We want to build a telepresence robot for people who can't get to a museum: someone with a severe motor disability steers it through the galleries from home, on a video call. The customer is a rental firm that leases robots to museums, 400 a year. They go from site to site in vans, with staff who lift them by the pole and visitors who lean on them and tread on the base. So the back of the base has to take a 700 N step, the pole a lift at twice the robot's weight, and a 25 N pull just under the screen when the wheels are blocked.

The remote visitor needs a face-sized screen (9 inch or more) and a lens that never drops below 1.15 m. The view should tilt 50° up to paintings and 40° down to display cases, and the driver must also see the floor by the wheels. It should do 1.1 m/s, climb 1:12 ramps, cross 10 mm thresholds, turn round in a 900 mm aisle and not tip on a 10° slope. The museum will dress it with a sign and perhaps a scarf, 0.5 kg at shoulder height. Calls run 5 hours on a charge, and it should be full again within 6. Gallery Wi-Fi is patchy, so it brings its own connection. Staff need a button that kills the drive at once.

For the van, one person has to get it down to 1300 x 500 x 500 mm without tools, and it must stay under 11 kg. The firm already owns docks: 19 V, 2.5 A, on two pads 56 mm apart. We're a small robot maker with our own filament printers, whose beds are 250 mm square, and we can't work carbon fibre.

**Design reasoning**

## What the brief comes down to

The robot is tall and light, and everything follows from that. A lens above 1.15 m on a base that turns in a 900 mm aisle wants weight low down. The van wants the same robot under 500 mm high. The load cases are:

- **Pull under the screen:** 25 N, 0.86 m above any low joint, is 21.5 N m. I design the joint's lock for 25 N m.
- **Lift by the pole:** 9.6 kg x 9.81 x 2 = 190 N.
- **Step on the rear deck:** 700 N.
- **Ramp of 1:12 with payload:** 10.1 kg needs 8 N, plus about 3 N of rolling drag.

## Getting 1.4 m of robot into a van

| Choice | Taken | Alternative | Why it loses |
|---|---|---|---|
| Mast | folds backward at a knuckle 382 mm above the floor | one piece | about 1.42 m long, over the 1.3 m |
| | | fold halfway, at 700 mm | the stump alone exceeds 500 mm |
| | | telescope | 500 less a 170 deck and a 182 head leaves 148 mm for the nested tubes |
| Steering | two driven wheels, rear caster | steered axle | cannot turn on the spot |
| Looking sideways | the base turns | pan joint in the neck | another drive and moving cable, high up |
| Wheel drive | 5:1 belt | motor in the hub | 0.6 N m takes 4.7 A and makes 27 W of heat; the belt needs 0.94 A and 1.1 W |

Folded, the robot is about 1145 long, 440 high and 444 wide over the sign. Two rubber-footed heels behind the neck stand on the floor, so it cannot tip back over its caster.

## Keeping a thin mast upright

The base is a 3 mm steel plate of about 2.1 kg, 110 mm above the floor. A frame this long exceeds the printer bed, and one plate ties the printed shell sections together. The battery hangs under it, between wheels and caster. I estimate the centre of mass at 307 high and 109 behind the wheel axis. That gives atan(109/307) = 19.5° forward. Sideways, with the caster swung over, it is about 15°, and some 13° with the payload.

The caster stands 304 behind the axis, where its wheel swings about level with the tail. The tail is 362 from the turning centre, so the robot turns in a circle of 724.

Braking force is limited because it tips the robot forward. The drivers hold it to 0.9 N m a wheel: 1.8/0.076 = 24 N, or 2.5 m/s².

## Drives

| Axis | Needs | Has |
|---|---|---|
| Wheel, ramp | 11 N x 0.076 / 2 = 0.42 N m | 0.6 N m continuous |
| Wheel, 10 mm threshold | 66 N x 0.038 / 2 = 1.25 N m | 1.5 N m peak |
| Caster over the same threshold | about 31 N of push | 3.0/0.076 = 39 N |
| Head tilt | 0.63 kg (estimate) x 9.81 x 0.095 = 0.59 N m | 0.8 N m, 2.3 at stall |

A 75 KV motor gives 0.127 N m/A. The GT2 belt runs from 16 to 80 teeth; its 2 mm pitch keeps the large pulley small enough for a slim pod. Each 8 mm axle turns in two 608 bearings. From the large pulley on, torque passes through metal as far as the hub's flange, where five screws carry 20 N each into the printed wheel.

## A fold that locks, and does not drop

Two separate devices share the M8 pivot bolt.

- **Lock.** A knob drives two 8 mm pins on a 36 mm circle into the tongue, upright or folded. 25 N m / 36 mm = 690 N a pin, about 20 MPa in the printed hole, of PETG's 45.
- **Brake.** A disc spring at 860 N squeezes the fork onto two rubber washers: 2 x 0.7 x 860 x 16.7 mm = 20 N m. The level mast needs about 13, or 17 with its payload, so it stays where it is let go. The brake does not depend on the knob.

The mast tubes are aluminium, 25 x 1.5. At the socket's mouth, 25 N x 1.03 m on a section modulus of 614 mm³ is 42 MPa; the screw hole at the hinge sees about 3 x 36 = 110, where 6061-T6 yields at 240. One M4 screw tip locks the tube at the mast foot, and one at each hinge half. If a clamp slipped, the lift would bear on one tube wall at 190/(4 x 1.5) = 32 MPa, far under the same limit.

## Head, wiring and power

The 10.1 inch screen, its computer and two cameras form one tilting head. One camera looks ahead and one at the floor. A servo drives one cheek of the bracket and a 625 bearing carries the other.

One 5 mm four-core harness runs inside the mast. At the knuckle it passes round behind the pivot in a closed duct and never bends tighter than R15. Behind the neck, the harness and the speaker's and servo's leads are gripped on both sides of their loops, so a tug reaches no plug.

The pack holds 95 Wh. At a mean of 19 W that is 5.0 h. The ratings of head, speakerphone, router and lamps alone add up to 19.4 W, before converter losses and driving, so that mean must be measured. Charging at 1.7 A takes 7.4/1.7 = 4.4 h plus the taper, while the dock itself feeds head and router. A cellular router sits on the deck. The power button switches both drives off directly, and the computer then shuts down in its own time.

## Pieces, at 400 a year

Moulds for large housings make little sense at this volume, so the housings are printed. Hinges, wheels and hanger arms lie on the bed so that their main load runs along the layers, and the deck shells so that their facets need no supports.

| Pieces | Material | Process and what it asks |
|---|---|---|
| Deck shells, bottom cover, wheels, head housings | PETG | printed; the deck is split in four for the 250 bed, its widest part 246 x 203 |
| Carriers, hinges, mast socket, head bracket | PETG | printed, then seats bored |
| Frame | mild steel S235 | lasered, tapped, powder coated |
| Battery cradle, motor plates | galvanised steel DX51D | lasered and bent |
| Mast tubes | aluminium 6061-T6 | sawn, drilled in a jig, anodised |
| Axles / hubs | steel C45, cold-drawn bar / aluminium 6061-T6 | turned; flat milled / threads tapped |
| Tyres | rubber NR | pressed in a two-part mould |
| Charging contacts | phosphor bronze | lasered, formed, nickel plated |
| Sign | card | contour-cut |

Motors, pulleys, belts, bearings, caster, servo, screen, computer, cameras, speakerphone, router and battery are bought.

The rear deck has four ribs, 18 deep, and props that stand on the frame. With two ribs sharing a step across the 140 mm span, 12.3 N m on 350 mm³ is 35 MPa, against about 45 for PETG. A heel on one rib alone makes 70, so the ribs must be about twice as thick.

## Order of assembly and service

Each drive is built and its belt tensioned on the bench. Drives, caster, control board and battery go on the frame, followed by the front shell and flanks. The mast foot goes in through the deck. The rear shell closes the base last, once every lead is plugged in. Then come hinge, upper mast, speakerphone, neck, head, hanger and sign. Lamps and dock contacts end in one connector, so the bottom cover comes off for a battery change. The rear shell has to come off too, to unplug the pack from the control board.

## Check against the brief

| Target | Verdict |
|---|---|
| Screen 9 inch | met, 10.1 |
| Lens above 1.15 m | met, 1.29 m at 45° down, higher elsewhere |
| Tilt 50° up, 40° down | met, 60° and 45° |
| Floor in view | second camera; its view past the sign at full tilt to be tested |
| 1.1 m/s | met, 1.3; about 1.24 on a low pack |
| Ramp and threshold | ramp met by calculation, tyre grip to be tested; threshold forward missed at 11 kg with the payload, where each wheel needs 1.25 x 11.5/10.1 = 1.42 N m, and 3 x 0.076/2 = 0.11 for drag, of its 1.5, so the drivers' peak current and the belt's tension must rise, then be tested; threshold missed in reverse, where the drivers' limit gives 24 N and the caster needs over 30, so the robot must turn on the spot and cross forward, which the firm has yet to agree to |
| 900 mm aisle | met, 724; to be checked again with the outriggers up |
| 10° slope | met by estimate, about 12° with the payload on one shoulder tip; to be tested |
| 0.5 kg at the shoulder | met, 5 N x 0.2 m on the arm's 15 x 25 root is 0.6 MPa |
| 5 h calls | missed as the pack ages: at most 5.0 h on a new one by calculation, with no reserve, to be tested; the pack must grow, also for brakes, sensors and outriggers, as far as 6 h of charging allows: less 0.6 h of taper, 5.4 x 1.7 = 9.2 Ah, or 118 Wh; whether that lasts 5 h with all of them and an aged pack is to be checked |
| Full within 6 h | about 5 h, up to 6 with the larger pack; to be tested |
| Own connection, drive-kill button | connection met, by the cellular router; the button cuts the drives' power at once, but the robot then coasts some 9.6 x 1.3²/(2 x 3) = 2.7 m, so it needs the brakes below |
| 1300 x 500 x 500, no tools | met, 1145 x 444 x 440; to be checked again with the outriggers |
| Under 11 kg | met as drawn, 9.6 estimated; with the added parts to be checked |
| Dock | contacts met, 56 apart; charging in a call takes 1.7 x 14.2 + 19 = 43 of its 47.5 W, so converter losses are to be worked out |
| Visitors leaning, 25 N pull | missed when it stands free, since it tips first; with the base held, the lock has 25 N m against 21.5, and the printed mast foot is to be tested; it needs outriggers that go down when it stands and up before it moves, the lines between their feet at least 25 x 1.24 / 94 = 0.33 m from the centre of mass all round; left out, a square of such feet would sweep 2 x √((0.33 + 0.11)² + 0.33²) = 1.1 m in turning, and their fit in base and van is to be worked out |
| 190 N lift | tubes met; printed parts to be tested, at 11 x 9.81 x 2 = 216 N if the changes below use up the 11 kg |
| 700 N step | missed under a heel on one rib, until the ribs are thickened, and near the tail or an edge, where a step tips the robot, so the outriggers must bear it there; just short of that, one wheel bears about 380 N and its axle 367 MPa, where ordinary C45 bar yields at about 340, so the axle is turned from cold-drawn bar, good for about 500, to be tested; the caster bears step and robot alone just before the tail tips, 700/9.81 + 11.5 = 83 kg, so it has a polyurethane tread and is rated for 100 kg, where one of 60 kg would fall 23 short |

All of these stay open:

- About 8 N forward, or 6 N sideways, at head height tips a free-standing robot, and so can an obstacle that stops the wheels dead at full speed. There are no bumpers or collision sensors. Since the outriggers are up under way, distance sensors must stop it short of people and obstacles, which down a ramp, at 11 kg with the payload, takes 11.5 x 1.3²/(2 x (24 - 9)) = 0.65 m plus the reaction.
- The wheels have no brake, so a robot that is switched off can roll on a ramp. Each motor needs a spring-applied brake of 0.1 N m, for which the driver boards must move inward and the pack back: 0.1 x 5 x 2/0.076 = 13 N, over the ramp's 9 N at 11 kg with the payload and under the 24 N limit.
- Raising the mast with its payload takes up to 43 N at the neck and a foot on the deck. Fingers must stay off the sleeves where they close. These must end 25 mm apart, a finger's room by ISO 13854; the upright stop must move out of reach, and so must the harness duct, which begins 12.5 mm from where they meet.
- The rubber's friction of 0.7 is assumed, so the brake nut is set by measured slip. Below 0.6 the mast drops with its payload, so wear and heat must be tested, and the spring made stronger if they take it there.
- With its servo off, the head can sink until its chin is 1 mm from the sign. The sign's top must come down, and a finger's room between chin, sign and mast be worked out.

I have yet to put these changes into the model that follows, and won't release it without outriggers, sensors, brakes, finger gaps, thicker ribs, higher wheel torque and larger pack. The added parts have 11 - 9.6 = 1.4 kg to share.

design.py (build123d, millimetres) builds the pieces and their assembly, and ends with product, the parts list, where each made piece names the folder of its shop programs. Its other words: bodies: what moves as one, the first standing still; joins: how the copies of a body hold; joints: a tree, each at 0 in the pose drawn; after: joints that move first; holds_by: the pair that keeps a setting, or hand, or load; stops: copies that meet at the end of a range; couples: gears, screws, belts and cables; rolls: how it runs on the floor; springs: their two ends; cables: drawn only; order: each copy with the way it comes from, and how far; show: about six seconds of the product at work; comes_out: pulls right out; along: threaded on before the wire is fixed; in_place: wound, tied or threaded where it sits; carries: the load of its use; yearly: how many are made in a year; spec: the ratings, loads, sizes and flows of such a product; drives: what moves each axis; tools: tool points with their payload. Part 1 of 4:

FILE: design.py
"""It faces -y; its left is +x."""

import functools
import math

from build123d import *


# ---------------------------------------------------------------- sizes: axes
WHEEL_D, WHEEL_W, TRACK = 152, 20, 336
FRAME_Z, FRAME_T = 110, 3  # underside above the floor, and thickness
MAST_Y, MAST_LEAN = 11, 6  # the mast's foot behind the axles; it leans back
FOLD_AT, POD_AT, HANGER_AT, NECK_AT = 275, 671, 1030, 1133  # along the mast from its foot
FOLD_BACK, FOLD_RANGE = 45, 108  # the pivot lies behind the mast; folded, the neck's heels stand on the floor
NECK_AHEAD, HEAD_POSE, HEAD_UP, HEAD_DOWN = 8, 28, 60, 45  # degrees from level
CASTER_Y, CASTER_D, CASTER_W, CASTER_H, CASTER_TRAIL = 304, 75, 25, 100, 20  # the wheel swings round just within the tail

# ---------------------------------------------------------------- sizes: fasteners
PITCH = {2: 0.4, 2.5: 0.45, 3: 0.5, 4: 0.7, 5: 0.8, 8: 1.25, 10: 1.5}
CLEAR = {2: 2.4, 2.5: 2.9, 3: 3.4, 4: 4.5, 5: 5.5, 8: 8.4, 10: 10.5}
KEY = {2: 1.5, 2.5: 2, 3: 2.5, 4: 3, 5: 4}
CAP_HEAD = {2: 3.8, 2.5: 4.5, 3: 5.5, 4: 7, 5: 8.5}  # ISO 4762
BUTTON_HEAD = {3: (5.7, 1.65), 4: (7.6, 2.2), 5: (9.5, 2.75)}  # ISO 7380
NUT = {3: (5.5, 2.4), 4: (7, 3.2), 8: (13, 6.8), 10: (16, 8.4)}  # ISO 4032
INSERT_L = {2: 4, 2.5: 4, 3: 6, 4: 8, 5: 8}
LEAD_IN, PRESS, POCKET_PLAY = 0.5, 0.06, 0.3
SHAFT_PRESS = 0.005  # k5, for a ball bearing

# ---------------------------------------------------------------- sizes: base, z from the frame's underside
DECK, SHELL_WALL, DECK_T, SEAM = 60, 3.5, 3, 0.3
SHELL_RINGS = [  # height, nose, corners of the left half, tail
    (0, -48, [(118, 0), (121, 73), (152, 144), (146, 236), (71, 349)], 362),
    (42, -47, [(114, 1), (116, 73), (151, 140), (146, 236), (71, 349)], 362),
    (DECK, -42, [(108, 4), (110, 76), (134, 134), (137, 232), (66, 342)], 354)]
FLANK_X, FLANK_FROM, FLANK_TO, SHELL_SPLIT = 100, 78, 280, 155  # four sections, each within the printer's bed
RIB_T, RIB_H, SHELL_POST = 3, 8, 10
FRONT_POSTS, REAR_POSTS, FLANK_POSTS = [(68, -4), (93, 138)], [(93, 175), (55, 322)], [(128, 150), (124, 235)]
# The rear deck bears a visitor's step of 700 N: deep ribs cross it over the control board, and props stand on the frame, in front between the leads
DECK_RIB_H, DECK_RIBS, DECK_PROPS = 18, [205, 248, 290, 322], [(11.5, 162), (60, 162), (70, 205), (70, 248), (50, 290)]
NOSE_SEAM = (1, 0.4)  # width and depth of the seam along the nose's crease
FRAME_INSET, DECK_HOLE = 4.5, 86
FRAME_BREAK = 0.4  # chamfer on the frame's lower edge, which hands meet when the robot is lifted
BUTTON_Y, BUTTON_D = 268, 19
ROUTER, ROUTER_Y, ROUTER_CAP = (165, 70, 38), 111, 18
ROUTER_LEAD_D, COIL_R, COIL_AT = 3.5, 62, (66, 8)  # its lead lies coiled over it
TIE, TIE_HEAD, TIE_AT = (2.5, 1), (5, 4.7, 3.6), 25  # the white tie on that lead: width and thickness, head, degrees round the coil
DECK_GROMMET, SMALL_GROMMET = (92, 52), (14, 10, 16, 1.5)  # hole, bore, flange, its thickness; the lead's small plug passes it
FRAME_GROMMETS, LARGE_GROMMET = [(54, 62), (-54, 62), (50, 128)], (20, 15, 23, 1.5)
KEEL_FRONT, KEEL_DROP, KEEL_W, KEEL_TOP_W = -36, 42, 84, 106
KEEL_RIB, KEEL_RIB_Z = (64, 10, 2), -20
TUB_FRONT, TUB_REAR, TUB_DROP, TUB_CHAMFER, COVER_WALL = 33, 172, 67, (17, 19), 2.5
FAIRING_SLOPE = ((86, -63), (50, -12))
COVER_POSTS, COVER_POST_D, COVER_SEAT = [(33, 11), (78, 122), (60, 163)], 11, 5
LAMP, LAMP_X = (36, 10, 2), 55
LAMP_SLOT = (11, 4)  # the strip passes it end first
COVER_SOCKET, COVER_SOCKET_Y, COVER_SOCKET_RIM = (12, 26, 8), 19, (1.6, 2)  # lamps and contacts end in one connector, so that the cover comes off
CONTACT_X, CONTACT_Y, CONTACT_W, CONTACT_T, CONTACT_R = 28, -32, 7, 0.5, 2
CONTACT_LEGS, CONTACT_HOLE, KEEL_FLOOR = [10, -67, 46, 100, 6], 4.5, 3  # flat, bend, flat, bend, flat
BATTERY, BATTERY_Y, BATTERY_DROP, PAD = (136, 70, 56), 113, 60, (56, 60, 6)
CRADLE_T, CRADLE_R, CRADLE_W, CRADLE_FLANGE, CRADLE_TAB, CRADLE_PLAY = 1.5, 1.5, 60, 18, (40, 20), 0.5
CRADLE_HOLES = (36, 94)
SPACER_D = 44
P_CLIP, P_CLIP_AT = (5, 10, 1.2, 10.5), (0, 100)  # cable, width, band, to the screw

# ---------------------------------------------------------------- sizes: drives, outward from the robot's middle
BELT_PITCH, BELT_W, BELT_TEETH, MOTOR_TEETH, WHEEL_TEETH = 2, 10, 120, 16, 80  # 2 mm pitch, so that the pulley fits the slim pod
BELT_BACK, BELT_LAND, BELT_TOOTH = 0.38, 0.254, [(0.22, 0.7), (0.48, 0.47), (0.62, 0)]  # GT2
GROOVE_DEPTH, GROOVE_W = 0.75, 1.3
CARRIER_X, CARRIER_L, CARRIER_PLATE, CARRIER_WALL = 86, 35, 5, 3
POD_FRONT_R, POD_REAR_R, POD_END_R, POD_END_X, BELT_COVER_WALL = 31, 33, 22, 156, 2.5
CARRIER_PAD, CARRIER_HOLES = (-12, 108, 30), [(92, 14), (108, 14), (92, 101), (108, 101)]
POD_POSTS, POD_POST_D, POD_PILOT, POD_SEAT = [(34, 22), (34, -22)], 9, (7, 1.5), 6
BEARING_608, BEARING_625, BEARING_SPAN = (8, 22, 7), (5, 16, 5), 37  # bore, outside, width
AXLE_X, AXLE_END, AXLE_COLLAR, AXLE_SEAT, AXLE_FLAT, AXLE_TAP, AXLE_DRILL = 83, 172, (12, 1), 10, 3.5, 14, 17
CLIP_GROOVE, CLIP_SLOT, CLIP_T = 7.6, 0.9, 0.8  # DIN 471 for 8 mm
AXLE_RELIEF, RELIEF_RAMP = 7.8, 1  # between the bearings' seats, so that each ring is pressed over a seat's length only
END_PLAY, SHIM, SEAT_PLAY = 0.2, (16, 10.04, 1), 0.02  # the shim spreads the end screw's pull over the pulley
# The torque runs through metal. The end screw clamps pulley and hub against the collar, with 4 kN and 3 N m of grip, and each has a set screw on the flat.
# Five screws hold the wheel on the hub's flange: the 1.5 N m peak is 20 N at each.
PULLEY_FLANGE, PULLEY_HUB, PULLEY_SCREW = (54, 1), (25, 8), 6
HUB_D, HUB_FLANGE, HUB_SPIGOT, HUB_SCREW, HUB_PCD = 22, (40, 7), (17.8, 8.5), 16, 30
WHEEL_BORE, WHEEL_BACK, WHEEL_SEAT, WHEEL_WELL = 18, -4, 6, 8.4  # its back face and its screws' seats, from its middle
RIM_D, RIM_T, RIM_GROOVE, SPOKES, TYRE_STRETCH = 134, 5, (3, 1.5), 5, 0.5
WHEEL_WEB = (3, 1.5)  # depth and thickness of the web that keeps fingers out of the spokes
MOTOR_D, MOTOR_H, MOTOR_HOLES, MOTOR_SHAFT, MOTOR_TRAVEL = 57, 27, 27, (5, 21, 8), 2.5  # shaft: diameter, front, rear
STANDOFF, MAGNET, WHEEL_WASHER = 8, (6, 2.5), (15, 5.3, 2)
MOTOR_PLATE, MOTOR_STANDOFF = (36, 2), (6, 10)  # side and thickness; length and stud
JACK_TAB, JACK_BEND, JACK_Z, JACK_L = (14, 12), 2, 6, 8  # the plate's tab, its width and height, and the M4 screw in it that draws the belt taut

# ---------------------------------------------------------------- sizes: boards
BOARD_T = 1.6
CONTROL, CONTROL_HOLES, CONTROL_Y = (110, 70, 3), (100, 60), 210  # length, width, corner
# Sockets: kind, ways, x, y, turn. On each board, only those that carry the same rail and bus take the same plug.
CONTROL_SOCKETS = {"J1": ("VH", 2, 36, -27, 0), "J2": ("XH", 5, -36, -28, 0), "J3": ("XH", 4, 17, -28, 0), "J4": ("XH", 4, -17, -28, 0), "J5": ("XH", 6, 0, -28, 0),
                   "J6": ("PH", 3, 0, 29, 0), "J7": ("XH", 2, 49, 10, 90), "J8": ("PH", 2, 46, -19, 0)}
DRIVER, DRIVER_NOTCH = (50, 50, 7), (8, 5)
DRIVER_SOCKETS = {"J1": ("XH", 4, 0, -19, 0), "J2": ("XH", 3, 0, 12.5, 0)}
SUPPLY, SUPPLY_HOLES, SUPPLY_AT = (46, 76, 3), (38, 68), (61, -44, 56)
SUPPLY_SOCKETS = {"J1": ("XH side", 4, -13, -22, -90), "J2": ("PH", 4, -1, -32, 0), "J3": ("XH side", 6, -13, -5.5, -90), "J4": ("PH", 5, 2, 26, 0)}
SOCKET_KINDS = {"XH": (2.5, 2.4, 5.8, 9.8), "VH": (3.96, 0, 8.5, 16.5), "PH": (2, 1.9, 4.5, 8), "XH side": (2.5, 2.4, 11.5, 6.1), "GH side": (1.25, 3.25, 6, 4.25),
                "FFC side": (0.5, 5, 5.6, 2.4)}  # JST, and a latching socket for flat cable: pitch, length over the pins' pitches, depth, height

# ---------------------------------------------------------------- sizes: mast, z along it and y to the rear
TUBE_D, TUBE_WALL, TUBE_BORE, TUBE_WAY = 25, 1.5, 25.1, 20
LOWER_FROM, TUBE_GAP, NECK_SEAT = 18, 30, 27
PEG, PEG_HOLE = 7.5, 8
# At each clamp an M4 screw's tip locks the tube by a hole in one wall. Its head stops it flush with the bore, which stays free for the harness
TUBE_SCREW, TUBE_SCREW_HOLE, SOCKET_SCREW_AT, HINGE_SCREW_AT = 12, 4.2, 26, 42
CONE_D, CONE_TOP_D, CONE_TOP, CONE_LIP = 112, 33, 107, 1.5
SOCKET_FLANGE, SOCKET_BOLTS, COLUMN_D, TUNNEL_W = (84, 12), 46, 70, 10  # the column carries the mast past the clamp cap's window
CAP_AT, CAP_L, CAP_SCREWS, CAP_SEAT = 42, 20, 39, 9.5
KNUCKLE_D, TONGUE_W, TONGUE_R, STOP_ANGLE, SLIT = 68, 22, 26, 250, 1.5
CHEEK_RIGHT, CHEEK_LEFT, DISC_SEAT, WEB_W = -25, 19, -21.5, 38
SLEEVE_D, SLEEVE_DOWN, SLEEVE_UP = 31, 119, 80
COLLAR, COLLAR_SCREWS, SLEEVE_SCREWS, SLEEVE_SEAT = (44, 29, 44), [(20, -108), (20, -86)], [(19.5, 58), (19.5, 72)], 7
COLLAR_NUT, SLEEVE_NUT = -12, -4.5
BUSH, FOLD_BOLT, FOLD_THREAD, FOLD_WASHER, BOLT_HOLE = (8, 10, 10, 15, 1), 60, 22, (24, 2), 8.1
BOLT_HEAD, BOLT_SQUARE, FORK_PLAY, FORK_LEAD_IN = (20, 4.5), (8, 5), 0.3, 1  # DIN 603; play on each side of the tongue
# The fold's brake stays on whatever the knob does: a thin nut under the lock plate holds a disc spring at 860 N, which squeezes the fork onto two rubber washers.
# 2 x 0.7 x 860 N x 16.7 mm are 20 N m, against the level mast's 13 N m, or 17 with its payload
FRICTION, FRICTION_NOTCH, FRICTION_SQUEEZE = (46, 19, 1.5), 11, 0.1  # the notches key them on the rims of the lock pins' seats
DISC, DISC_FITTED, DISC_SHIM = (25, 12.2, 0.9), 1.08, (28, 20, 0.5)  # DIN 2093 B, 1.6 high when free
BRAKE_NUT, BRAKE_NUT_ROOM, BRAKE_SINK = 4, 17, 2.25  # ISO 4035; its room in the lock plate, and the depth of its washer's seat
GUARD_GAP, GUARD_T, GUARD_FOOT, GUARD_END = 0.5, 2, 3, 352  # a guard on the right cheek covers the groove that the stop closes
# The harness goes round behind the pivot. Its 150 mm between the tubes' screws lie in the duct at every angle of the fold, bent to R15 at the least
DUCT_W, DUCT_Y, DUCT_Z, DUCT_BENDS, CHAMBER_R, DRUM_Y, DRUM_R = 7.5, (-5, 8), 26, (15, 10), 30, 40, 12.5
# The knob drives two pins through the cheek into the tongue, upright or folded: 25 N m are 690 N on each, 20 MPa in its hole, with no help from friction
LOCK_PLATE, LOCK_PIN, LOCK_R, LOCK_ANGLE, LOCK_TURNS = (50, 5), (8, 18), 18, 120, 4.5
LOCK_PRESS, LOCK_GUIDE, LOCK_HOLE, LOCK_DEPTH = 0.02, 8.1, 8.2, 5.5
LOCK_SPRING, LOCK_SPRING_FREE, LOCK_SPRING_COILS = (8, 0.6, 6), 15, 4  # outside, wire, fitted length: both lift the pins out, with 13 to 5 N
KNOB_D, KNOB_L, KNOB_FLUTES = 62, 14, 10
SPEAKER_D, SPEAKER_T, SPEAKER_BACK, DISH_T, DISH_H = 120, 33, -23, 2.5, 9
SPEAKER_FOOT, SPEAKER_FEET = (10, 1.5), (-28, 28)  # its rubber feet clock it
SPEAKER_KEYS, USB_C, USB_C_GRIP = 8, (8.25, 2.4, 6.5), (12, 6.5, 15)  # the plug's shell and moulding, sunk in its back
EAR_D, EAR_H, EAR_LIP, CLAMP_GAP, CLAMP_SEAT = 134, 42, 4, 0.8, 6
POD_ROWS = [(-94, 15.5, -15.5, 15.5, 2), (-80, 18, -20, 19, 2), (-62, 27, -32, 24, 2.2), (-44, 31, -33, 26, 2.4), (0, 25, -26, 25, 2.4),
            (44, 26, -25, 25, 2.4), (64, 22, -18, 22, 2.2), (86, 15.5, -15.5, 15.5, 2)]  # along, half width, front, rear, fullness
POD_ROOM = [(-34, 26, -19, 22, 2.4), (0, 22, -19, 22, 2.4), (34, 22, -19, 22, 2.4)]
POD_SCREWS, POD_PEG, POD_LEAD_HOLE, LEAD_BUSH = [(y, z) for y in (-17.5, 17.5) for z in (-42, 42)], 70, 11, (8.5, 14, 3)  # the lead's JST GH plug, 7.5 over its corners, passes the bush
HANGER_T, HANGER_HUB, HANGER_LAP, HANGER_SCREW, HANGER_SEAM = 15, (35, 26), 32, 23, 0.6
HANGER_TOP, HANGER_NOTCH = [(32, 12), (88, 8), (161, -3)], [(166, -8), (172, -8), (176, -5)]
HANGER_TIP, HANGER_UNDER = [(192, -10), (207, -21)], [(207, -25), (190, -25), (180, -21), (42, -21), (34, -13), (32, -13)]
SIGN_T, SIGN_OUTLINE = 2, [(22, 55), (92, 12), (219, -8), (222, -117), (88, -289), (46, -317), (0, -271)]  # from the hanger's middle
TAPE, TAPE_CORNER, TAPE_AT = (40, 14, 12), 2, (120, -10)
NECK_ROWS = [(-73, 15, -15, 15, 2), (-54, 15.5, -16.5, 22, 2.3), (-44, 21, -20, 24, 2.6), (-32, 31, -24.5, 27, 3), (-20, 37, -25.5, 30, 3.5),
             (2, 37, -25.5, 31, 3.5), (11, 36, -23.5, 30, 3.5), (17.5, 32, -15, 24, 3.5)]
NECK_SCREWS, NECK_PEG, NECK_BARREL, NECK_STOPS = [(-16.5, -28), (16.5, -31), (16.5, -49)], -62, 23, (-6.5, 91)
# Folded, the mast stands on two heels, which keep the robot from tipping past its caster and the cable loops off the floor.
# Their feet are drawn 3 above the floor, and the mast's own sag sets them down
HEEL_X, HEEL_TIP, HEEL_SOLE, HEEL_ROOT, HEEL_FOOT = (11, 22), (72, 5.5), 14, [(15, 13), (15, -32)], (10, 3)
GRIP_Y, GRIPS, GRIP_SQUEEZE = 26.5, {"harness": (5, -16.5), "speaker": (3.5, -22.5), "servo": (2.5, -3)}, 0.2  # each cable's diameter and height
SERVO, SERVO_X, SERVO_NOSE, SERVO_HOLES, SERVO_SEAT = (31, 45, 24), -13, 12, [(y, z) for y in (14, 28) for z in (-8.5, 8.5)], -17
HORN_D, HORN_PCD, HORN_SEAT, IDLER_SEAT, SHOULDER = 20, 14, 29.5, 27.5, (10, 8, 9, 4)  # the idler's screw: shoulder, thread, head and its height
CHEEK_R, CHEEK_IN, ARM_OUT, CHEEK_OUT = 17, 23.5, 33, 37  # the bracket meets the neck 6 degrees beyond the top of the tilt and 2 beyond its bottom, where the limp head rests clear of the sign

# ---------------------------------------------------------------- sizes: head, from the tilt axis
HEAD, HEAD_Z, HEAD_FACE, HEAD_CORNER = (245, 156), 58, -80, 6
BEZEL_T, BEZEL_LIP, WINDOW, SCREEN, SCREEN_TAPE = 8, 2, (219, 138), (229, 149, 4.5), 0.5
BACK_RIM, BACK_Y, BACK, BACK_WALL = 4, -36, (170, 92), 2.5
BEZEL_SCREWS = [(x, HEAD_Z + z) for x in (-118.5, 118.5) for z in (-66, 0, 66)]
BEZEL_SLOT = 3.7  # length of their slots, which point to the head's middle and take up the two prints' unlike shrinkage
WEB, WEB_T, WEB_SCREWS, CABLE_SLOT, SLOT_Z = (12, 40), 4, [(x, z) for x in (-19, 19) for z in (17, 35)], (22, 12), 28.5
# A clamp grips the three leads on the bracket's jaw before they pass the slot, so that only their free loops bend and a tug ends there
JAW, JAW_CAP, JAW_SCREWS, JAW_FLARE, JAW_LEADS = (31, 10), 5.5, 23, 0.6, {"harness": 4.5, "servo": -1.5, "speaker": -6}
COMPUTER, COMPUTER_HOLES, COMPUTER_AT = (85, 56), (58, 49), (-39, -57, 72)  # holes of a Raspberry Pi
# Its keyed headers face the screen, clear of the ports: kind, ways, x, y, turn
COMPUTER_SOCKETS = {"supply": ("XH side", 6, 32, -19, 90), "serial": ("GH side", 5, 38, 10, 90), "USB": ("GH side", 4, 6, -24, 0), "screen": ("FFC side", 30, -14, 2, 90)}
SCREEN_FOLDS, FOLD_GAP = (-95, -12), 5  # the screen's flat lead lies folded in a Z, 240 long, so that the face lies beside the head while it is plugged
PORT_PITCH, PORT_TIER, CAMERA_PORTS = 19, 4.5, (1, 0)
COMPUTER_SHIFT, ANTENNA, ANTENNAS = -10, (45, 10, 0.5), [(-56, 26), (12, 97)]
SINK_H, FAN = 9.5, (30, 7)  # the computer's cooler draws air in by the vents behind it
CHIN, CHIN_FLOOR, FLOOR_LENS_Y, FLOOR_CAMERA, FLOOR_SCREWS = (34, -51), 2.5, -62, (26, 15, 9), 20
CAMERA_BOX, CAMERA_WALL, CAMERA_CORNER, LID_T = (78, 28, 26), 2, 6, 4
CAMERA_REVEAL = (1.5, 2.5)  # depth and height of the step under the housing's face
LID_SKID = 2  # the lid's rounded edge: with the mast folded and the servo limp, the head leans on it with 4 N, lens and screen up
SPINE_W, LID_SCREWS, CAMERA_BOARD, CAMERA_SCREWS, CAMERA_Y, LENS_D = 40, [(-32, 149), (32, 149), (-13, 128), (13, 128)], (44, 20), 36, -64, 14

# ---------------------------------------------------------------- worked out
X, Y, Z = Vector(1, 0, 0), Vector(0, 1, 0), Vector(0, 0, 1)
STANDING = (Align.CENTER, Align.CENTER, Align.MIN)
AXLE_DROP = FRAME_Z - WHEEL_D / 2
MOTOR_R, PULLEY_R = (n * BELT_PITCH / math.tau for n in (MOTOR_TEETH, WHEEL_TEETH))
CENTRES = 70
for _ in range(12):  # the distance at which the belt is taut
    BELT_ANGLE = math.asin((PULLEY_R - MOTOR_R) / CENTRES)
    CENTRES = (BELT_PITCH * BELT_TEETH - math.pi * (PULLEY_R + MOTOR_R) - 2 * BELT_ANGLE * (PULLEY_R - MOTOR_R)) / (2 * math.cos(BELT_ANGLE))
COLLAR_X = CARRIER_X + BEARING_SPAN
SHIM_X = COLLAR_X + AXLE_COLLAR[1]
PULLEY_X = SHIM_X + SHIM[2]
PULLEY_L = 2 * PULLEY_FLANGE[1] + BELT_W + 1 + PULLEY_HUB[1]
HUB_X = PULLEY_X + PULLEY_L
HUB_FACE = TRACK / 2 + WHEEL_BACK - HUB_X
HUB_L, HUB_SCREW_Z, PULLEY_SCREW_Z = HUB_FACE + HUB_SPIGOT[1], HUB_FACE - HUB_FLANGE[1] / 2, PULLEY_L - PULLEY_HUB[1] / 2
RELIEF_X = (CARRIER_X + BEARING_608[2] + RELIEF_RAMP, COLLAR_X - BEARING_608[2] - RELIEF_RAMP)
TUBE_SCREW_SEAT = TUBE_D / 2 - TUBE_WALL + TUBE_SCREW
CLIP_X = CARRIER_X - END_PLAY
MOTOR_X = CARRIER_X + CARRIER_PLATE
BELT_COVER_X = CARRIER_X + CARRIER_L
LOWER_L = FOLD_AT - TUBE_GAP - LOWER_FROM
UPPER_FROM = FOLD_AT + TUBE_GAP
UPPER_L = NECK_AT - NECK_SEAT - UPPER_FROM
HEAD_TOP, HEAD_BOTTOM = HEAD_Z + HEAD[1] / 2, HEAD_Z - HEAD[1] / 2
HEAD_SPLIT, FLOOR_Y, LID_Y = HEAD_FACE + BEZEL_T, BACK_Y - BACK_WALL, HEAD_FACE + CAMERA_BOX[1]
CAMERA_Z, WEB_Z, JAW_Y = HEAD_TOP + CAMERA_BOX[2] / 2, sum(WEB) / 2, BACK_Y + WEB_T
FORK = TONGUE_W / 2 + FORK_PLAY
LOCK_TOP, LOCK_LIFT = CHEEK_LEFT + LOCK_PLATE[1], LOCK_TURNS * PITCH[8]
KNOB_X = LOCK_TOP + FOLD_WASHER[1]
DISC_X, BRAKE_X = DISC_SEAT - DISC_SHIM[2], CHEEK_LEFT - BRAKE_SINK
BOLT_SEAT = DISC_X - DISC_FITTED
FRICTION_X = FORK + FRICTION_SQUEEZE - FRICTION[2]
TAB_X = CARRIER_PAD[1] + MOTOR_TRAVEL + 0.5 - CENTRES
LEAN = Rot(-MAST_LEAN, 0, 0)


# ---------------------------------------------------------------- features
def both(points):
    """The points of the left half and their mirror images."""
    return [(side * x, y) for side in (1, -1) for x, y in points]


def grid(w, h, x=0, y=0):
    return [(x + i * w / 2, y + k * h / 2) for i in (1, -1) for k in (1, -1)]


def facing(at, way):
    """A place whose z points that way."""
    return Plane(origin=at, z_dir=way).location


def block(xs, ys, zs, mode=Mode.ADD):
    with Locations((min(xs), min(ys), min(zs))):
        Box(*(abs(b - a) for a, b in (xs, ys, zs)), align=Align.MIN, mode=mode)


def bosses(d, points, way, length, mode=Mode.ADD):
    with Locations(*[facing(p, way) for p in points]):
        Cylinder(d / 2, length, align=STANDING, mode=mode)


def bores(d, points, way, depth, lead_in=0):
    bosses(d, points, way, depth, Mode.SUBTRACT)
    if lead_in:
        with Locations(*[facing(p, way) for p in points]):
            Cone(d / 2 + lead_in, d / 2, lead_in, align=STANDING, mode=Mode.SUBTRACT)


def insert_holes(m, points, way):
    """Seats of heat-set inserts, with room for the melt under them."""
    bores(m + 1, points, way, INSERT_L[m] + 1.5, 0.3)


def screw_holes(m, seats, way, grip, well):
    """Clearance holes that run that way from the seats, and the heads' wells behind them."""
    bores(CLEAR[m], seats, way, grip)
    bores(CAP_HEAD[m] + 0.8, seats, -way, well)


def hexagons(flats, points, way, length, mode=Mode.ADD):
    for p in points:
        with BuildSketch(Plane(origin=p, z_dir=way)) as hexagon:
            RegularPolygon(flats / 2, 6, major_radius=False)
        extrude(hexagon.sketch, length, mode=mode)


def prism(plane, points, start, end, mode=Mode.ADD):
    with BuildSketch(plane.offset(start)) as outline:
        Polygon(*points, align=None)
    extrude(outline.sketch, end - start, dir=plane.z_dir, mode=mode)


def turned(points, mode=Mode.ADD):
    """A section of (radius, z), revolved about z."""
    with BuildSketch(Plane.XZ) as section:
        Polygon(*points, align=None)
    revolve(section.sketch, Axis.Z, mode=mode)


def rounded_plate(plane, w, h, r, at=(0, 0)):
    with BuildSketch(plane) as plate:
        with Locations(at):
            RectangleRounded(w, h, r)
    return plate.sketch


def front_plane(y):
    """Sketched in x and z, facing the front."""
    return Plane.XZ.offset(-y)


def polar(r, degrees, about=(0, 0)):
    return about[0] + r * math.cos(math.radians(degrees)), about[1] + r * math.sin(math.radians(degrees))


def flowing(rows, count=16):
    """Sections at even steps along z, on curves through the rows that never overshoot them."""
    rates = [[(v - u) / (b[0] - a[0]) for u, v in zip(a, b)] for a, b in zip(rows, rows[1:])]
    slopes = [rates[0], *([2 * p * q / (p + q) if p * q > 0 else 0 for p, q in zip(a, b)] for a, b in zip(rates, rates[1:])), rates[-1]]
    sections = []
    for i in range(count):
        z = rows[0][0] + (rows[-1][0] - rows[0][0]) * i / (count - 1)
        k = max(j for j in range(len(rows) - 1) if rows[j][0] <= z)
        h = rows[k + 1][0] - rows[k][0]
        t = (z - rows[k][0]) / h
        _, half, front, rear, full = [(1 + 2 * t) * (1 - t) ** 2 * a + t * (1 - t) ** 2 * h * p + t * t * (3 - 2 * t) * b + t * t * (t - 1) * h * q
                                      for a, b, p, q in zip(rows[k], rows[k + 1], slopes[k], slopes[k + 1])]
        points = []
        for c, s in (polar(1, 15 * n) for n in range(24)):
            reach = (abs(c) ** full + abs(s) ** full) ** (-1 / full)
            points.append(Vector(half * c * reach, (front + rear) / 2 + (rear - front) / 2 * s * reach, z))
        sections.append(Face(Wire([Edge.make_spline(points, periodic=True, parameters=list(range(25)))])))
    return sections


# ---------------------------------------------------------------- base
def shell_plan(ring, inset=0):
    z, nose, corners, tail = ring
    right = [(-x, y) for x, y in reversed(corners)]
    with BuildSketch(Plane.XY.offset(z)) as plan:
        with BuildLine():
            Polyline(*corners, (0, tail), *right)
            ThreePointArc(right[-1], (0, nose), corners[0])
        make_face()
        if inset:
            offset(amount=-inset, kind=Kind.INTERSECTION)
    return plan.sketch


@functools.cache
def shell_skin():
    """The faceted top shell in one, with ribs along its seams."""
    with BuildPart() as room:
        loft([shell_plan(ring, SHELL_WALL) for ring in SHELL_RINGS], ruled=True)
        split(bisect_by=Plane.XY.offset(DECK - DECK_T), keep=Keep.BOTTOM)
        under_deck = (DECK - DECK_T - RIB_H, DECK)
        block((-FLANK_X, FLANK_X), (SHELL_SPLIT - RIB_T, SHELL_SPLIT + RIB_T), under_deck, Mode.SUBTRACT)
        for x in (FLANK_X, -FLANK_X):
            block((x - RIB_T, x + RIB_T), (FLANK_FROM - RIB_T, FLANK_TO + RIB_T), under_deck, Mode.SUBTRACT)
    with BuildPart() as skin:
        loft([shell_plan(ring) for ring in SHELL_RINGS], ruled=True)
        add(room.part, mode=Mode.SUBTRACT)
    return skin.part


def shell_posts(points):
    feet = [(x, y, FRAME_T) for x, y in points]
    bosses(SHELL_POST, feet, Z, DECK - FRAME_T - 1)
    insert_holes(3, feet, Z)


def make_front_shell():
    edge = [(200, -99), (200, FLANK_FROM - SEAM / 2), (FLANK_X - SEAM / 2, FLANK_FROM - SEAM / 2), (FLANK_X - SEAM / 2, SHELL_SPLIT - SEAM / 2)]
    (wide, deep), (crease, *outline) = NOSE_SEAM, SHELL_RINGS[1]
    with BuildPart() as seam:  # its lower flank is a ramp, which prints without support
        block((-200, 200), (-99, 0), (crease - wide / 2, crease + wide / 2))
        loft([shell_plan((crease - wide / 2, *outline)), shell_plan((crease + wide / 2, *outline), deep)], ruled=True, mode=Mode.SUBTRACT)
    with BuildPart() as shell:
        add(shell_skin())
        prism(Plane.XY, edge + [(-x, y) for x, y in reversed(edge)], -1, DECK + 1, Mode.INTERSECT)
        shell_posts(both(FRONT_POSTS))
        bores(DECK_HOLE, [(0, MAST_Y, DECK)], -Z, DECK_T, LEAD_IN)
        bores(SMALL_GROMMET[0], [(*DECK_GROMMET, DECK)], -Z, DECK_T)
        add(seam.part, mode=Mode.SUBTRACT)
    return shell.part


def make_rear_shell():
    edge = [(FLANK_X - SEAM / 2, SHELL_SPLIT + SEAM / 2), (FLANK_X - SEAM / 2, FLANK_TO + SEAM / 2), (200, FLANK_TO + SEAM / 2), (200, 400)]
    under = DECK - DECK_T
    with BuildPart() as ribs:
        for y in DECK_RIBS:
            block((-FLANK_X, FLANK_X), (y - RIB_T / 2, y + RIB_T / 2), (under - DECK_RIB_H, under))
        loft([shell_plan(ring, SHELL_WALL / 2) for ring in SHELL_RINGS], ruled=True, mode=Mode.INTERSECT)
    with BuildPart() as shell:
        add(shell_skin())
        add(ribs.part)
        prism(Plane.XY, edge + [(-x, y) for x, y in reversed(edge)], -1, DECK + 1, Mode.INTERSECT)
        bosses(SHELL_POST, [(x, y, FRAME_T) for x, y in both(DECK_PROPS)], Z, under - FRAME_T)
        bores(5, [(x, y, FRAME_T) for x, y in both(COVER_POSTS[2:])], Z, 2)  # clears the tips of the cover's screws
        shell_posts(both(REAR_POSTS))
        bores(BUTTON_D + 0.2, [(0, BUTTON_Y, DECK)], -Z, DECK_T)
    return shell.part


@functools.cache
def make_left_flank():
    with BuildPart() as flank:
        add(shell_skin())
        block((FLANK_X + SEAM / 2, 200), (FLANK_FROM + SEAM / 2, FLANK_TO - SEAM / 2), (-1, DECK + 1), Mode.INTERSECT)
        shell_posts(FLANK_POSTS)
    return flank.part


def make_right_flank():
    with BuildPart() as flank:
        mirror(make_left_flank(), about=Plane.YZ)
    return flank.part


FRAME_HOLES = {CLEAR[3]: both(FRONT_POSTS + REAR_POSTS + FLANK_POSTS), CLEAR[4]: both(CARRIER_HOLES), CLEAR[5]: grid(SOCKET_BOLTS, SOCKET_BOLTS, y=MAST_Y),
               CLEAR[10]: [(0, CASTER_Y)], LARGE_GROMMET[0]: FRAME_GROMMETS}
CLIP_SCREW = (P_CLIP_AT[0] - P_CLIP[3], P_CLIP_AT[1])
FRAME_TAPS = {3: both(COVER_POSTS) + grid(*CONTROL_HOLES, y=CONTROL_Y) + grid(*CRADLE_HOLES, y=BATTERY_Y) + [CLIP_SCREW]}


def make_frame():
    # one steel plate ties the printed sections together, since a printed frame is larger than the bed
    with BuildPart() as frame:
        with BuildSketch() as plan:
            add(shell_plan(SHELL_RINGS[0], FRAME_INSET))
            fillet(plan.vertices(), 5)
            for d, points in (*FRAME_HOLES.items(), *FRAME_TAPS.items()):
                with Locations(*points):
                    Circle(d / 2, mode=Mode.SUBTRACT)
        extrude(amount=FRAME_T)
        chamfer(frame.faces().sort_by(Axis.Z)[0].outer_wire().edges(), FRAME_BREAK)
    return frame.part


def belly(inset):
    """Keel, battery tub and the two axle fairings; with an inset, the room in them."""
    top, side = (1 if inset else 0), CARRIER_X - SEAM
    run, rise = TUB_CHAMFER
    (low_x, low_z), (high_x, high_z) = FAIRING_SLOPE
    with BuildPart() as fairing:
        with BuildSketch(Plane.YZ):
            with Locations((0, -AXLE_DROP)):
                Circle(POD_FRONT_R - inset)
            Polygon((CARRIER_PAD[0] + 1.6 * inset, top), polar(POD_FRONT_R - inset, 138, (0, -AXLE_DROP)), (0, -AXLE_DROP - POD_FRONT_R + inset),
                    (TUB_FRONT + run + 5 - inset, -AXLE_DROP - POD_FRONT_R + inset), (TUB_FRONT + run + 5 - inset, top), align=None)
        extrude(amount=side + top)
        split(bisect_by=Plane((low_x, 0, low_z), z_dir=(high_z - low_z, 0, low_x - high_x)).offset(inset))
        split(bisect_by=Plane.XY.offset(low_z + COVER_WALL + inset))
        if inset:
            split(bisect_by=Plane.YZ.offset(KEEL_TOP_W / 2 + inset))
    with BuildPart() as body:
        floor, corner = -TUB_DROP + inset, 0.4 * inset
        prism(Plane.YZ, [(TUB_FRONT + inset, top), (TUB_FRONT + inset, rise - TUB_DROP + corner), (TUB_FRONT + run + corner, floor),
                         (TUB_REAR - 12 - corner, floor), (TUB_REAR - inset, 12 - TUB_DROP + corner), (TUB_REAR - inset, top)], inset - side, side - inset)
        middle, long = (KEEL_FRONT + TUB_FRONT + run) / 2, TUB_FRONT + run - KEEL_FRONT - 2 * inset
        loft([rounded_plate(Plane.XY.offset(z), w - 2 * inset, long, 10 - inset, (0, middle))
              for z, w in ((KEEL_FLOOR * top - KEEL_DROP, KEEL_W), (top, KEEL_TOP_W))], ruled=True)
        add(fairing.part)
        mirror(fairing.part, about=Plane.YZ)
    return body.part


LAMP_WAY = Vector(0, -TUB_CHAMFER[1], -TUB_CHAMFER[0]).normalized()
LAMPS = [Plane((x, TUB_FRONT + TUB_CHAMFER[0] / 2, TUB_CHAMFER[1] / 2 - TUB_DROP), X, LAMP_WAY) for x in (LAMP_X, -LAMP_X)]


def make_bottom_cover():
    with BuildPart() as room:
        add(belly(COVER_WALL))
        bores(COVER_POST_D, [(x, y, 0) for x, y in both(COVER_POSTS)], -Z, TUB_DROP)
        (side_x, side_y), (rear_x, rear_y), r = *COVER_POSTS[1:], COVER_POST_D / 2
        for side in (1, -1):  # the tub's posts run into its walls
            block((side * side_x, side * CARRIER_X), (side_y - r, side_y + r), (-TUB_DROP, 0), Mode.SUBTRACT)
            block((side * rear_x - r, side * rear_x + r), (rear_y, TUB_REAR), (-TUB_DROP, 0), Mode.SUBTRACT)
    with BuildPart() as cover:
        add(belly(0))
        add(room.part, mode=Mode.SUBTRACT)
        for side in (1, -1):  # ways for the motor plates and their tabs
            wall, reach = (side * CARRIER_X, side * (CARRIER_X - 2 * COVER_WALL)), MOTOR_PLATE[0] / 2 + MOTOR_TRAVEL + 0.5
            block(wall, (CENTRES - reach, CENTRES + DRIVER[0] / 2 + 6), (-AXLE_DROP - MOTOR_HOLES / 2 - 6.5, 1), Mode.SUBTRACT)
            block(wall, (CENTRES, CENTRES + TAB_X + MOTOR_PLATE[1] + MOTOR_TRAVEL), (-AXLE_DROP - JACK_TAB[0] / 2 - 1, 1), Mode.SUBTRACT)
        extrude(rounded_plate(front_plane(KEEL_FRONT), *KEEL_RIB[:2], 4, (0, KEEL_RIB_Z)), KEEL_RIB[2], taper=45)
        floor, (rim, rim_h) = KEEL_FLOOR - KEEL_DROP, COVER_SOCKET_RIM
        for grow, mode in ((POCKET_PLAY + rim, Mode.ADD), (POCKET_PLAY, Mode.SUBTRACT)):  # a rim locates the connector
            block((-COVER_SOCKET[0] / 2 - grow, COVER_SOCKET[0] / 2 + grow), (COVER_SOCKET_Y - COVER_SOCKET[1] / 2 - grow, COVER_SOCKET_Y + COVER_SOCKET[1] / 2 + grow),
                  (floor, floor + rim_h), mode)
        screw_holes(3, [(x, y, -COVER_SEAT) for x, y in both(COVER_POSTS)], Z, COVER_SEAT, TUB_DROP)
        for x in (CONTACT_X, -CONTACT_X):
            block((x - CONTACT_W / 2 - 0.2, x + CONTACT_W / 2 + 0.2), (CONTACT_Y - 0.2, CONTACT_Y + 13), (-KEEL_DROP, CONTACT_T - KEEL_DROP), Mode.SUBTRACT)
            bores(CLEAR[3], [(x, CONTACT_Y + CONTACT_HOLE, -KEEL_DROP)], Z, KEEL_FLOOR)
        for lamp in LAMPS:
            extrude(rounded_plate(lamp, *LAMP_SLOT, 1), -2 * COVER_WALL, mode=Mode.SUBTRACT)
    return cover.part


def make_contact():
    with BuildPart() as contact:
        with BuildSketch(Plane.YZ):
            with BuildLine():
                leg = Line((0, CONTACT_T / 2), (CONTACT_LEGS[0], CONTACT_T / 2))
                for angle, length in zip(CONTACT_LEGS[1::2], CONTACT_LEGS[2::2]):
                    bend = JernArc(leg @ 1, leg % 1, CONTACT_R + CONTACT_T / 2, angle)
                    leg = Line(bend @ 1, bend @ 1 + (bend % 1) * length)
            trace(line_width=CONTACT_T)
        extrude(amount=CONTACT_W / 2, both=True)
        bores(CLEAR[3], [(0, CONTACT_HOLE, 0)], Z, CONTACT_T)
    return contact.part


def make_battery_cradle():
    half_y, half_x = (size / 2 + CRADLE_PLAY + CRADLE_T / 2 for size in (BATTERY[1], BATTERY[0]))
    low, high = -CRADLE_T / 2, BATTERY_DROP - CRADLE_T / 2
    strap = [(half_y + CRADLE_FLANGE, high), (half_y, high), (half_y, low)]
    tabs = [(half_x, CRADLE_TAB[1]), (half_x, low)]
    with BuildPart() as cradle:
        for plane, half, width in ((Plane.YZ, strap, CRADLE_W), (Plane.XZ, tabs, CRADLE_TAB[0])):
            with BuildSketch(plane):
                with BuildLine():
                    FilletPolyline(*half, *[(-u, v) for u, v in reversed(half)], radius=CRADLE_R + CRADLE_T / 2)
                trace(line_width=CRADLE_T)
            extrude(amount=width / 2, both=True)
        block((1 + CRADLE_R - half_x + CRADLE_T / 2, half_x - CRADLE_T / 2 - CRADLE_R - 1), (-CRADLE_TAB[0] / 2, CRADLE_TAB[0] / 2), (-CRADLE_T, 0))
        bores(CLEAR[3], [(x, y, BATTERY_DROP) for x, y in grid(*CRADLE_HOLES)], -Z, CRADLE_T)
    return cradle.part


def make_battery_pad():
    with BuildPart() as pad:
        extrude(rounded_plate(Plane.XY, *PAD[:2], 3), PAD[2])
    return pad.part


def make_caster_spacer():
    with BuildPart() as spacer:
        Cylinder(SPACER_D / 2, FRAME_Z - CASTER_H, align=STANDING)
        chamfer(spacer.edges().filter_by(GeomType.CIRCLE), LEAD_IN)
        bores(CLEAR[10], [(0, 0, 0)], Z, FRAME_Z - CASTER_H)
    return spacer.part


# ---------------------------------------------------------------- drives: z along the axle, x to the rear
def pod_section(z, front_r, rear_r, rear_x):
    slant = math.degrees(math.acos((front_r - rear_r) / rear_x))
    a, b = polar(front_r, slant), polar(rear_r, slant, (rear_x, 0))
    with BuildSketch(Plane.XY.offset(z)) as section:
        with BuildLine():
            ThreePointArc(a, (-front_r, 0), (a[0], -a[1]))
            Line((a[0], -a[1]), (b[0], -b[1]))
            ThreePointArc((b[0], -b[1]), (rear_x + rear_r, 0), b)
            Line(b, a)
        make_face()
    return section.sketch


@functools.cache
def make_left_carrier():
    bore, outside, width = BEARING_608
    rear = CENTRES + MOTOR_TRAVEL
    with BuildPart() as carrier:
        extrude(pod_section(0, POD_FRONT_R, POD_REAR_R, rear), CARRIER_L)
        block(CARRIER_PAD[:2], (0, AXLE_DROP), (0, CARRIER_PAD[2]))
        block((CENTRES, CARRIER_PAD[1]), (-JACK_TAB[0] / 2, 0), (0, JACK_TAB[1]))  # the jack screw bears here
        with BuildSketch(Plane.XY.offset(CARRIER_PLATE)):
            with Locations((CENTRES, 0)):
                SlotCenterToCenter(2 * MOTOR_TRAVEL, 2 * (POD_REAR_R - CARRIER_WALL))
        extrude(amount=CARRIER_L, mode=Mode.SUBTRACT)
        with BuildSketch(Plane.XY.offset(CARRIER_PLATE)):  # pockets between the bearing tube's ribs
            Circle(POD_FRONT_R - CARRIER_WALL)
            Circle(outside / 2 + 4, mode=Mode.SUBTRACT)
            Rectangle(99, 4, mode=Mode.SUBTRACT)
            Rectangle(4, 99, mode=Mode.SUBTRACT)
            Rectangle(99, 99, align=Align.MIN, mode=Mode.SUBTRACT)
        extrude(amount=CARRIER_L, mode=Mode.SUBTRACT)
        bosses(outside + 8, [(0, 0, 0)], Z, BEARING_SPAN)
        bores(outside - 4, [(0, 0, 0)], Z, BEARING_SPAN)
        bores(outside - PRESS, [(0, 0, 0)], Z, width, LEAD_IN)
        bores(outside - PRESS, [(0, 0, BEARING_SPAN)], -Z, width, LEAD_IN)
        with BuildSketch():  # the motor slides to tension the belt
            with Locations(*grid(MOTOR_HOLES, MOTOR_HOLES, CENTRES)):
                SlotCenterToCenter(2 * MOTOR_TRAVEL, CLEAR[3])
            with Locations((CENTRES, 0)):
                SlotCenterToCenter(2 * MOTOR_TRAVEL, MAGNET[0] + 3)
            with Locations((CENTRES, DRIVER[1] / 2 - 3)):
                SlotCenterToCenter(2 * MOTOR_TRAVEL, 6)
        extrude(amount=CARRIER_PLATE, mode=Mode.SUBTRACT)
        insert_holes(4, [(y, AXLE_DROP, x - CARRIER_X) for x, y in CARRIER_HOLES], -Y)
        bores(POD_PILOT[0] + 0.5, [(x, y, CARRIER_L) for x, y in POD_POSTS], -Z, POD_PILOT[1] + 0.2)
        insert_holes(3, [(x, y, CARRIER_L - POD_PILOT[1] - 0.2) for x, y in POD_POSTS], -Z)
    return carrier.part


def make_right_carrier():
    with BuildPart() as carrier:
        mirror(make_left_carrier(), about=Plane.XZ)
    return carrier.part


def make_motor_plate():
    """Slides with the motor. It spreads the standoffs' 2000 N over the printed wall, at 2 MPa, and its tab takes the jack screw."""
    side, thick = MOTOR_PLATE
    with BuildPart() as plate:
        with BuildSketch(Plane.XZ):
            with BuildLine():
                FilletPolyline((0, -thick / 2), (TAB_X + thick / 2, -thick / 2), (TAB_X + thick / 2, JACK_TAB[1]), radius=JACK_BEND + thick / 2)
            trace(line_width=thick)
        extrude(amount=JACK_TAB[0] / 2, both=True)
        extrude(rounded_plate(Plane.XY, side, side, 3), -thick)
        bores(CLEAR[3], [(x, y, 0) for x, y in grid(MOTOR_HOLES, MOTOR_HOLES)], -Z, thick)
        bores(MAGNET[0] + 3, [(0, 0, 0)], -Z, thick)
        bores(4, [(TAB_X, 0, JACK_Z)], X, thick)
    return plate.part


def make_belt_cover():
    long, wall = POD_END_X - BELT_COVER_X, BELT_COVER_WALL
    with BuildPart() as room:
        loft([pod_section(0, POD_FRONT_R - wall, POD_REAR_R - wall, CENTRES + MOTOR_TRAVEL), pod_section(long - wall, POD_FRONT_R - wall, POD_END_R - wall, CENTRES - 3)], ruled=True)
        bores(POD_POST_D, [(x, y, 0) for x, y in POD_POSTS], Z, long)
    with BuildPart() as cover:
        loft([pod_section(0, POD_FRONT_R, POD_REAR_R, CENTRES + MOTOR_TRAVEL), pod_section(long, POD_FRONT_R, POD_END_R, CENTRES - 3)], ruled=True)
        add(room.part, mode=Mode.SUBTRACT)
        bosses(POD_PILOT[0], [(x, y, 0) for x, y in POD_POSTS], -Z, POD_PILOT[1])
        screw_holes(3, [(x, y, POD_SEAT) for x, y in POD_POSTS], -Z, long, long)
        bores(HUB_D + 2, [(0, 0, long)], -Z, wall, LEAD_IN)  # a narrow gap round the hub keeps out hair
    return cover.part

def make_axle():
    """Turned from cold-drawn bar, since a step on the deck's edge bends it to 367 MPa."""
    r, seat, c = (BEARING_608[0] + SHAFT_PRESS) / 2, (AXLE_SEAT - SEAT_PLAY) / 2, LEAD_IN
    groove, near, far, collar, shoulder, end = (x - AXLE_X for x in (CLIP_X, *RELIEF_X, COLLAR_X, SHIM_X, AXLE_END))
    with BuildPart() as axle:
        turned([(0, 0), (r - c, 0), (r, c), (r, groove - CLIP_SLOT), (CLIP_GROOVE / 2, groove - CLIP_SLOT), (CLIP_GROOVE / 2, groove), (r, groove),
                (r, near), (AXLE_RELIEF / 2, near + RELIEF_RAMP), (AXLE_RELIEF / 2, far - RELIEF_RAMP), (r, far), (r, collar),
                (AXLE_COLLAR[0] / 2, collar), (AXLE_COLLAR[0] / 2, shoulder), (seat, shoulder), (seat, end - c), (seat - c, end), (0, end)])
        block((AXLE_FLAT, AXLE_SEAT), (-AXLE_SEAT, AXLE_SEAT), (shoulder, end), Mode.SUBTRACT)
        bores(5, [(0, 0, end)], -Z, AXLE_TAP, 0.3)
        bores(5 - PITCH[5], [(0, 0, end)], -Z, AXLE_DRILL)
    return axle.part


def toothed(z, teeth, turn):
    """The section of a GT2 pulley."""
    r = teeth * BELT_PITCH / math.tau - BELT_LAND
    with BuildSketch(Plane.XY.offset(z)) as section:
        Circle(r)
        with PolarLocations(r - GROOVE_DEPTH + GROOVE_W / 2, teeth, turn):
            Circle(GROOVE_W / 2, mode=Mode.SUBTRACT)
    return section.sketch


HUB_HOLES = [polar(HUB_PCD / 2, (n + 0.5) * 360 / SPOKES) for n in range(SPOKES)]


def make_wheel_hub():
    barrel, flange, spigot, back, c = HUB_D / 2, HUB_FLANGE[0] / 2, HUB_SPIGOT[0] / 2, HUB_FACE - HUB_FLANGE[1], LEAD_IN
    with BuildPart() as hub:
        turned([(0, 0), (barrel - c, 0), (barrel, c), (barrel, back), (flange - c, back), (flange, back + c), (flange, HUB_FACE - c), (flange - c, HUB_FACE),
                (spigot, HUB_FACE), (spigot, HUB_L - c), (spigot - c, HUB_L), (0, HUB_L)])
        bores(AXLE_SEAT, [(0, 0, 0)], Z, HUB_L, LEAD_IN)
        bores(4, [(x, y, back) for x, y in HUB_HOLES], Z, HUB_FLANGE[1])
        bores(4, [(0, 0, HUB_SCREW_Z)], X, flange)
    return hub.part


def make_wheel():
    half, rim = WHEEL_W / 2, RIM_D / 2
    with BuildPart() as wheel:
        turned([(0, WHEEL_BACK), (22, WHEEL_BACK), (rim - RIM_T - 4, 1), (rim - RIM_T, -3), (rim - RIM_T, -half), (rim, -half),
                (rim, -RIM_GROOVE[0]), (rim - RIM_GROOVE[1], 0), (rim, RIM_GROOVE[0]), (rim, half), (0, half)])
        with BuildSketch() as windows:
            Circle(rim - RIM_T - 5)
            Circle(24, mode=Mode.SUBTRACT)
            with PolarLocations(40, SPOKES):
                Rectangle(60, 16, mode=Mode.SUBTRACT)
            fillet(windows.vertices(), 4)
        for z, depth in ((half, -WHEEL_WEB[0]), (half - sum(WHEEL_WEB), -WHEEL_W)):
            extrude(Pos(0, 0, z) * windows.sketch, depth, dir=Z, mode=Mode.SUBTRACT)
        bores(WHEEL_BORE, [(0, 0, WHEEL_BACK)], Z, WHEEL_W, LEAD_IN)
        bores(CLEAR[4], [(x, y, WHEEL_BACK) for x, y in HUB_HOLES], Z, WHEEL_W)
        bores(WHEEL_WELL, [(x, y, WHEEL_SEAT) for x, y in HUB_HOLES], Z, WHEEL_W)
    return wheel.part


def make_tyre():
    half, seat = WHEEL_W / 2, (RIM_D - TYRE_STRETCH) / 2
    with BuildPart() as tyre:
        with BuildSketch(Plane.XZ):
            with BuildLine():
                Polyline((seat + 2.5, half), (seat, half), (seat, RIM_GROOVE[0]), (seat - RIM_GROOVE[1], 0), (seat, -RIM_GROOVE[0]), (seat, -half), (seat + 2.5, -half))
                ThreePointArc((seat + 2.5, -half), (WHEEL_D / 2, 0), (seat + 2.5, half))
            make_face()
        revolve(axis=Axis.Z)
    return tyre.part


# ---------------------------------------------------------------- boards
def bare_board(size, holes, m):
    extrude(rounded_plate(Plane.XY, *size), BOARD_T)
    bores(m + 0.2, [(x, y, 0) for x, y in grid(*holes)], Z, BOARD_T)


def make_control_board():
    with BuildPart() as board:
        bare_board(CONTROL, CONTROL_HOLES, 3)
        kind, _, x, y, _ = CONTROL_SOCKETS["J1"]
        bores(1.7, [(x + side * SOCKET_KINDS[kind][0] / 2, y, 0) for side in (1, -1)], Z, BOARD_T)  # pins of the battery's socket
    return board.part


def make_motor_driver():
    with BuildPart() as board:
        bare_board(DRIVER, (MOTOR_HOLES, MOTOR_HOLES), 3)
        extrude(rounded_plate(Plane.XY, DRIVER_NOTCH[0], 2 * DRIVER_NOTCH[1], 1, (0, DRIVER[1] / 2)), BOARD_T, mode=Mode.SUBTRACT)  # way of the motor's leads
    return board.part


def make_head_board():
    with BuildPart() as board:
        bare_board(SUPPLY, SUPPLY_HOLES, 2.5)
    return board.part


# ---------------------------------------------------------------- mast
def leaning(x, y, z):
    return (LEAN * Pos(x, y, z)).position


MAST_WAY, MAST_REAR = leaning(0, 0, 1), leaning(0, 1, 0)


def tube_screw_hole(centre, way):
    """Well and insert's seat of the screw that locks a tube, from that side."""
    seat = Vector(centre) + way * TUBE_SCREW_SEAT
    bores(CAP_HEAD[4] + 0.8, [seat], way, FOLD_BACK)
    bores(4 + 1, [seat], -way, TUBE_SCREW, 0.3)


def make_mast_socket():
    deck, slope = DECK - FRAME_T + SEAM, math.tan(math.radians(MAST_LEAN))
    with BuildPart() as socket:
        Cylinder(SOCKET_FLANGE[0] / 2, SOCKET_FLANGE[1], align=STANDING)
        bosses(COLUMN_D, [leaning(0, 0, 5)], MAST_WAY, deck)
        bosses(CONE_D, [(0, deck * slope, deck)], Z, CONE_LIP)
        for z, d in ((deck + CONE_LIP, CONE_D), (CONE_TOP, CONE_TOP_D)):
            with BuildSketch(Plane.XY.offset(z)):
                with Locations((0, (deck if d == CONE_D else z) * slope)):
                    Circle(d / 2)
        loft(ruled=True)
        bores(TUBE_BORE, [leaning(0, 0, LOWER_FROM)], MAST_WAY, CONE_TOP)
        with Locations(LEAN * Pos(0, 0, CONE_TOP - 1.5)):
            Cone(TUBE_BORE / 2, TUBE_BORE / 2 + 2, 4, align=STANDING, mode=Mode.SUBTRACT)
        bores(TUBE_WAY, [leaning(0, 0, -5)], MAST_WAY, CONE_TOP)
        block((-TUNNEL_W / 2, TUNNEL_W / 2), (0, SOCKET_FLANGE[0]), (0, SOCKET_FLANGE[1] + 1), Mode.SUBTRACT)  # the harness leaves to the rear
        with Locations(LEAN * Pos(0, 0.5, CAP_AT)):  # window for the clamp cap
            Box(2 * COLUMN_D, COLUMN_D, CAP_L + 1.5, align=(Align.CENTER, Align.MIN, Align.CENTER), mode=Mode.SUBTRACT)
        insert_holes(4, [leaning(x, 0.5, CAP_AT) for x in (CAP_SCREWS / 2, -CAP_SCREWS / 2)], -MAST_REAR)
        tube_screw_hole(leaning(0, 0, SOCKET_SCREW_AT), X)
        insert_holes(5, [(x, y, 0) for x, y in grid(SOCKET_BOLTS, SOCKET_BOLTS)], Z)
        bores(5, [(x, y - MAST_Y, 0) for x, y in both(COVER_POSTS[:1])], Z, 2)  # clears the tips of the cover's screws
    return socket.part


def make_clamp_cap():
    with BuildPart() as cap:
        Cylinder(TUBE_BORE / 2 + 6, CAP_L)
        block((-CAP_SCREWS / 2 - 6, CAP_SCREWS / 2 + 6), (0, CAP_SEAT), (-CAP_L / 2, CAP_L / 2))
        split(bisect_by=Plane((0, 1.5, 0), z_dir=Y))
        Cylinder(TUBE_BORE / 2, CAP_L, mode=Mode.SUBTRACT)
        screw_holes(4, [(x, CAP_SEAT, 0) for x in (CAP_SCREWS / 2, -CAP_SCREWS / 2)], -Y, CAP_SEAT, 20)
    return cap.part


LOWER_HOLES = [(TUBE_SCREW_HOLE, SOCKET_SCREW_AT - LOWER_FROM, -X, TUBE_D / 2), (TUBE_SCREW_HOLE, LOWER_L + TUBE_GAP - HINGE_SCREW_AT, -Y, TUBE_D / 2)]  # diameter, height, way, depth
UPPER_HOLES = [(TUBE_SCREW_HOLE, HINGE_SCREW_AT - TUBE_GAP, -Y, TUBE_D / 2), (POD_LEAD_HOLE, POD_AT - UPPER_FROM, Y, TUBE_D / 2), (PEG_HOLE, POD_AT + POD_PEG - UPPER_FROM, X, TUBE_D / 2),
               (PEG_HOLE, HANGER_AT - UPPER_FROM, Y, TUBE_D), (PEG_HOLE, NECK_AT + NECK_PEG - UPPER_FROM, X, TUBE_D / 2)]


def mast_tube(length, holes):
    Cylinder(TUBE_D / 2, length, align=STANDING)
    bores(TUBE_D - 2 * TUBE_WALL, [(0, 0, 0)], Z, length)
    for d, z, way, depth in holes:
        bores(d, [Z * z - way * (TUBE_D / 2)], way, depth)


def make_lower_tube():
    with BuildPart() as tube:
        mast_tube(LOWER_L, LOWER_HOLES)
    return tube.part


def make_upper_tube():
    with BuildPart() as tube:
        mast_tube(UPPER_L, UPPER_HOLES)
    return tube.part


def make_lead_bush():
    bore, flange, long = LEAD_BUSH
    r = POD_LEAD_HOLE / 2 - 0.1
    with BuildPart() as bush:
        turned([(bore / 2 + LEAD_IN, -1), (flange / 2, -1), (flange / 2, 0), (r, 0), (r, long), (bore / 2, long), (bore / 2, LEAD_IN - 1)])
    return bush.part


PIVOT = (FOLD_BACK, 0)
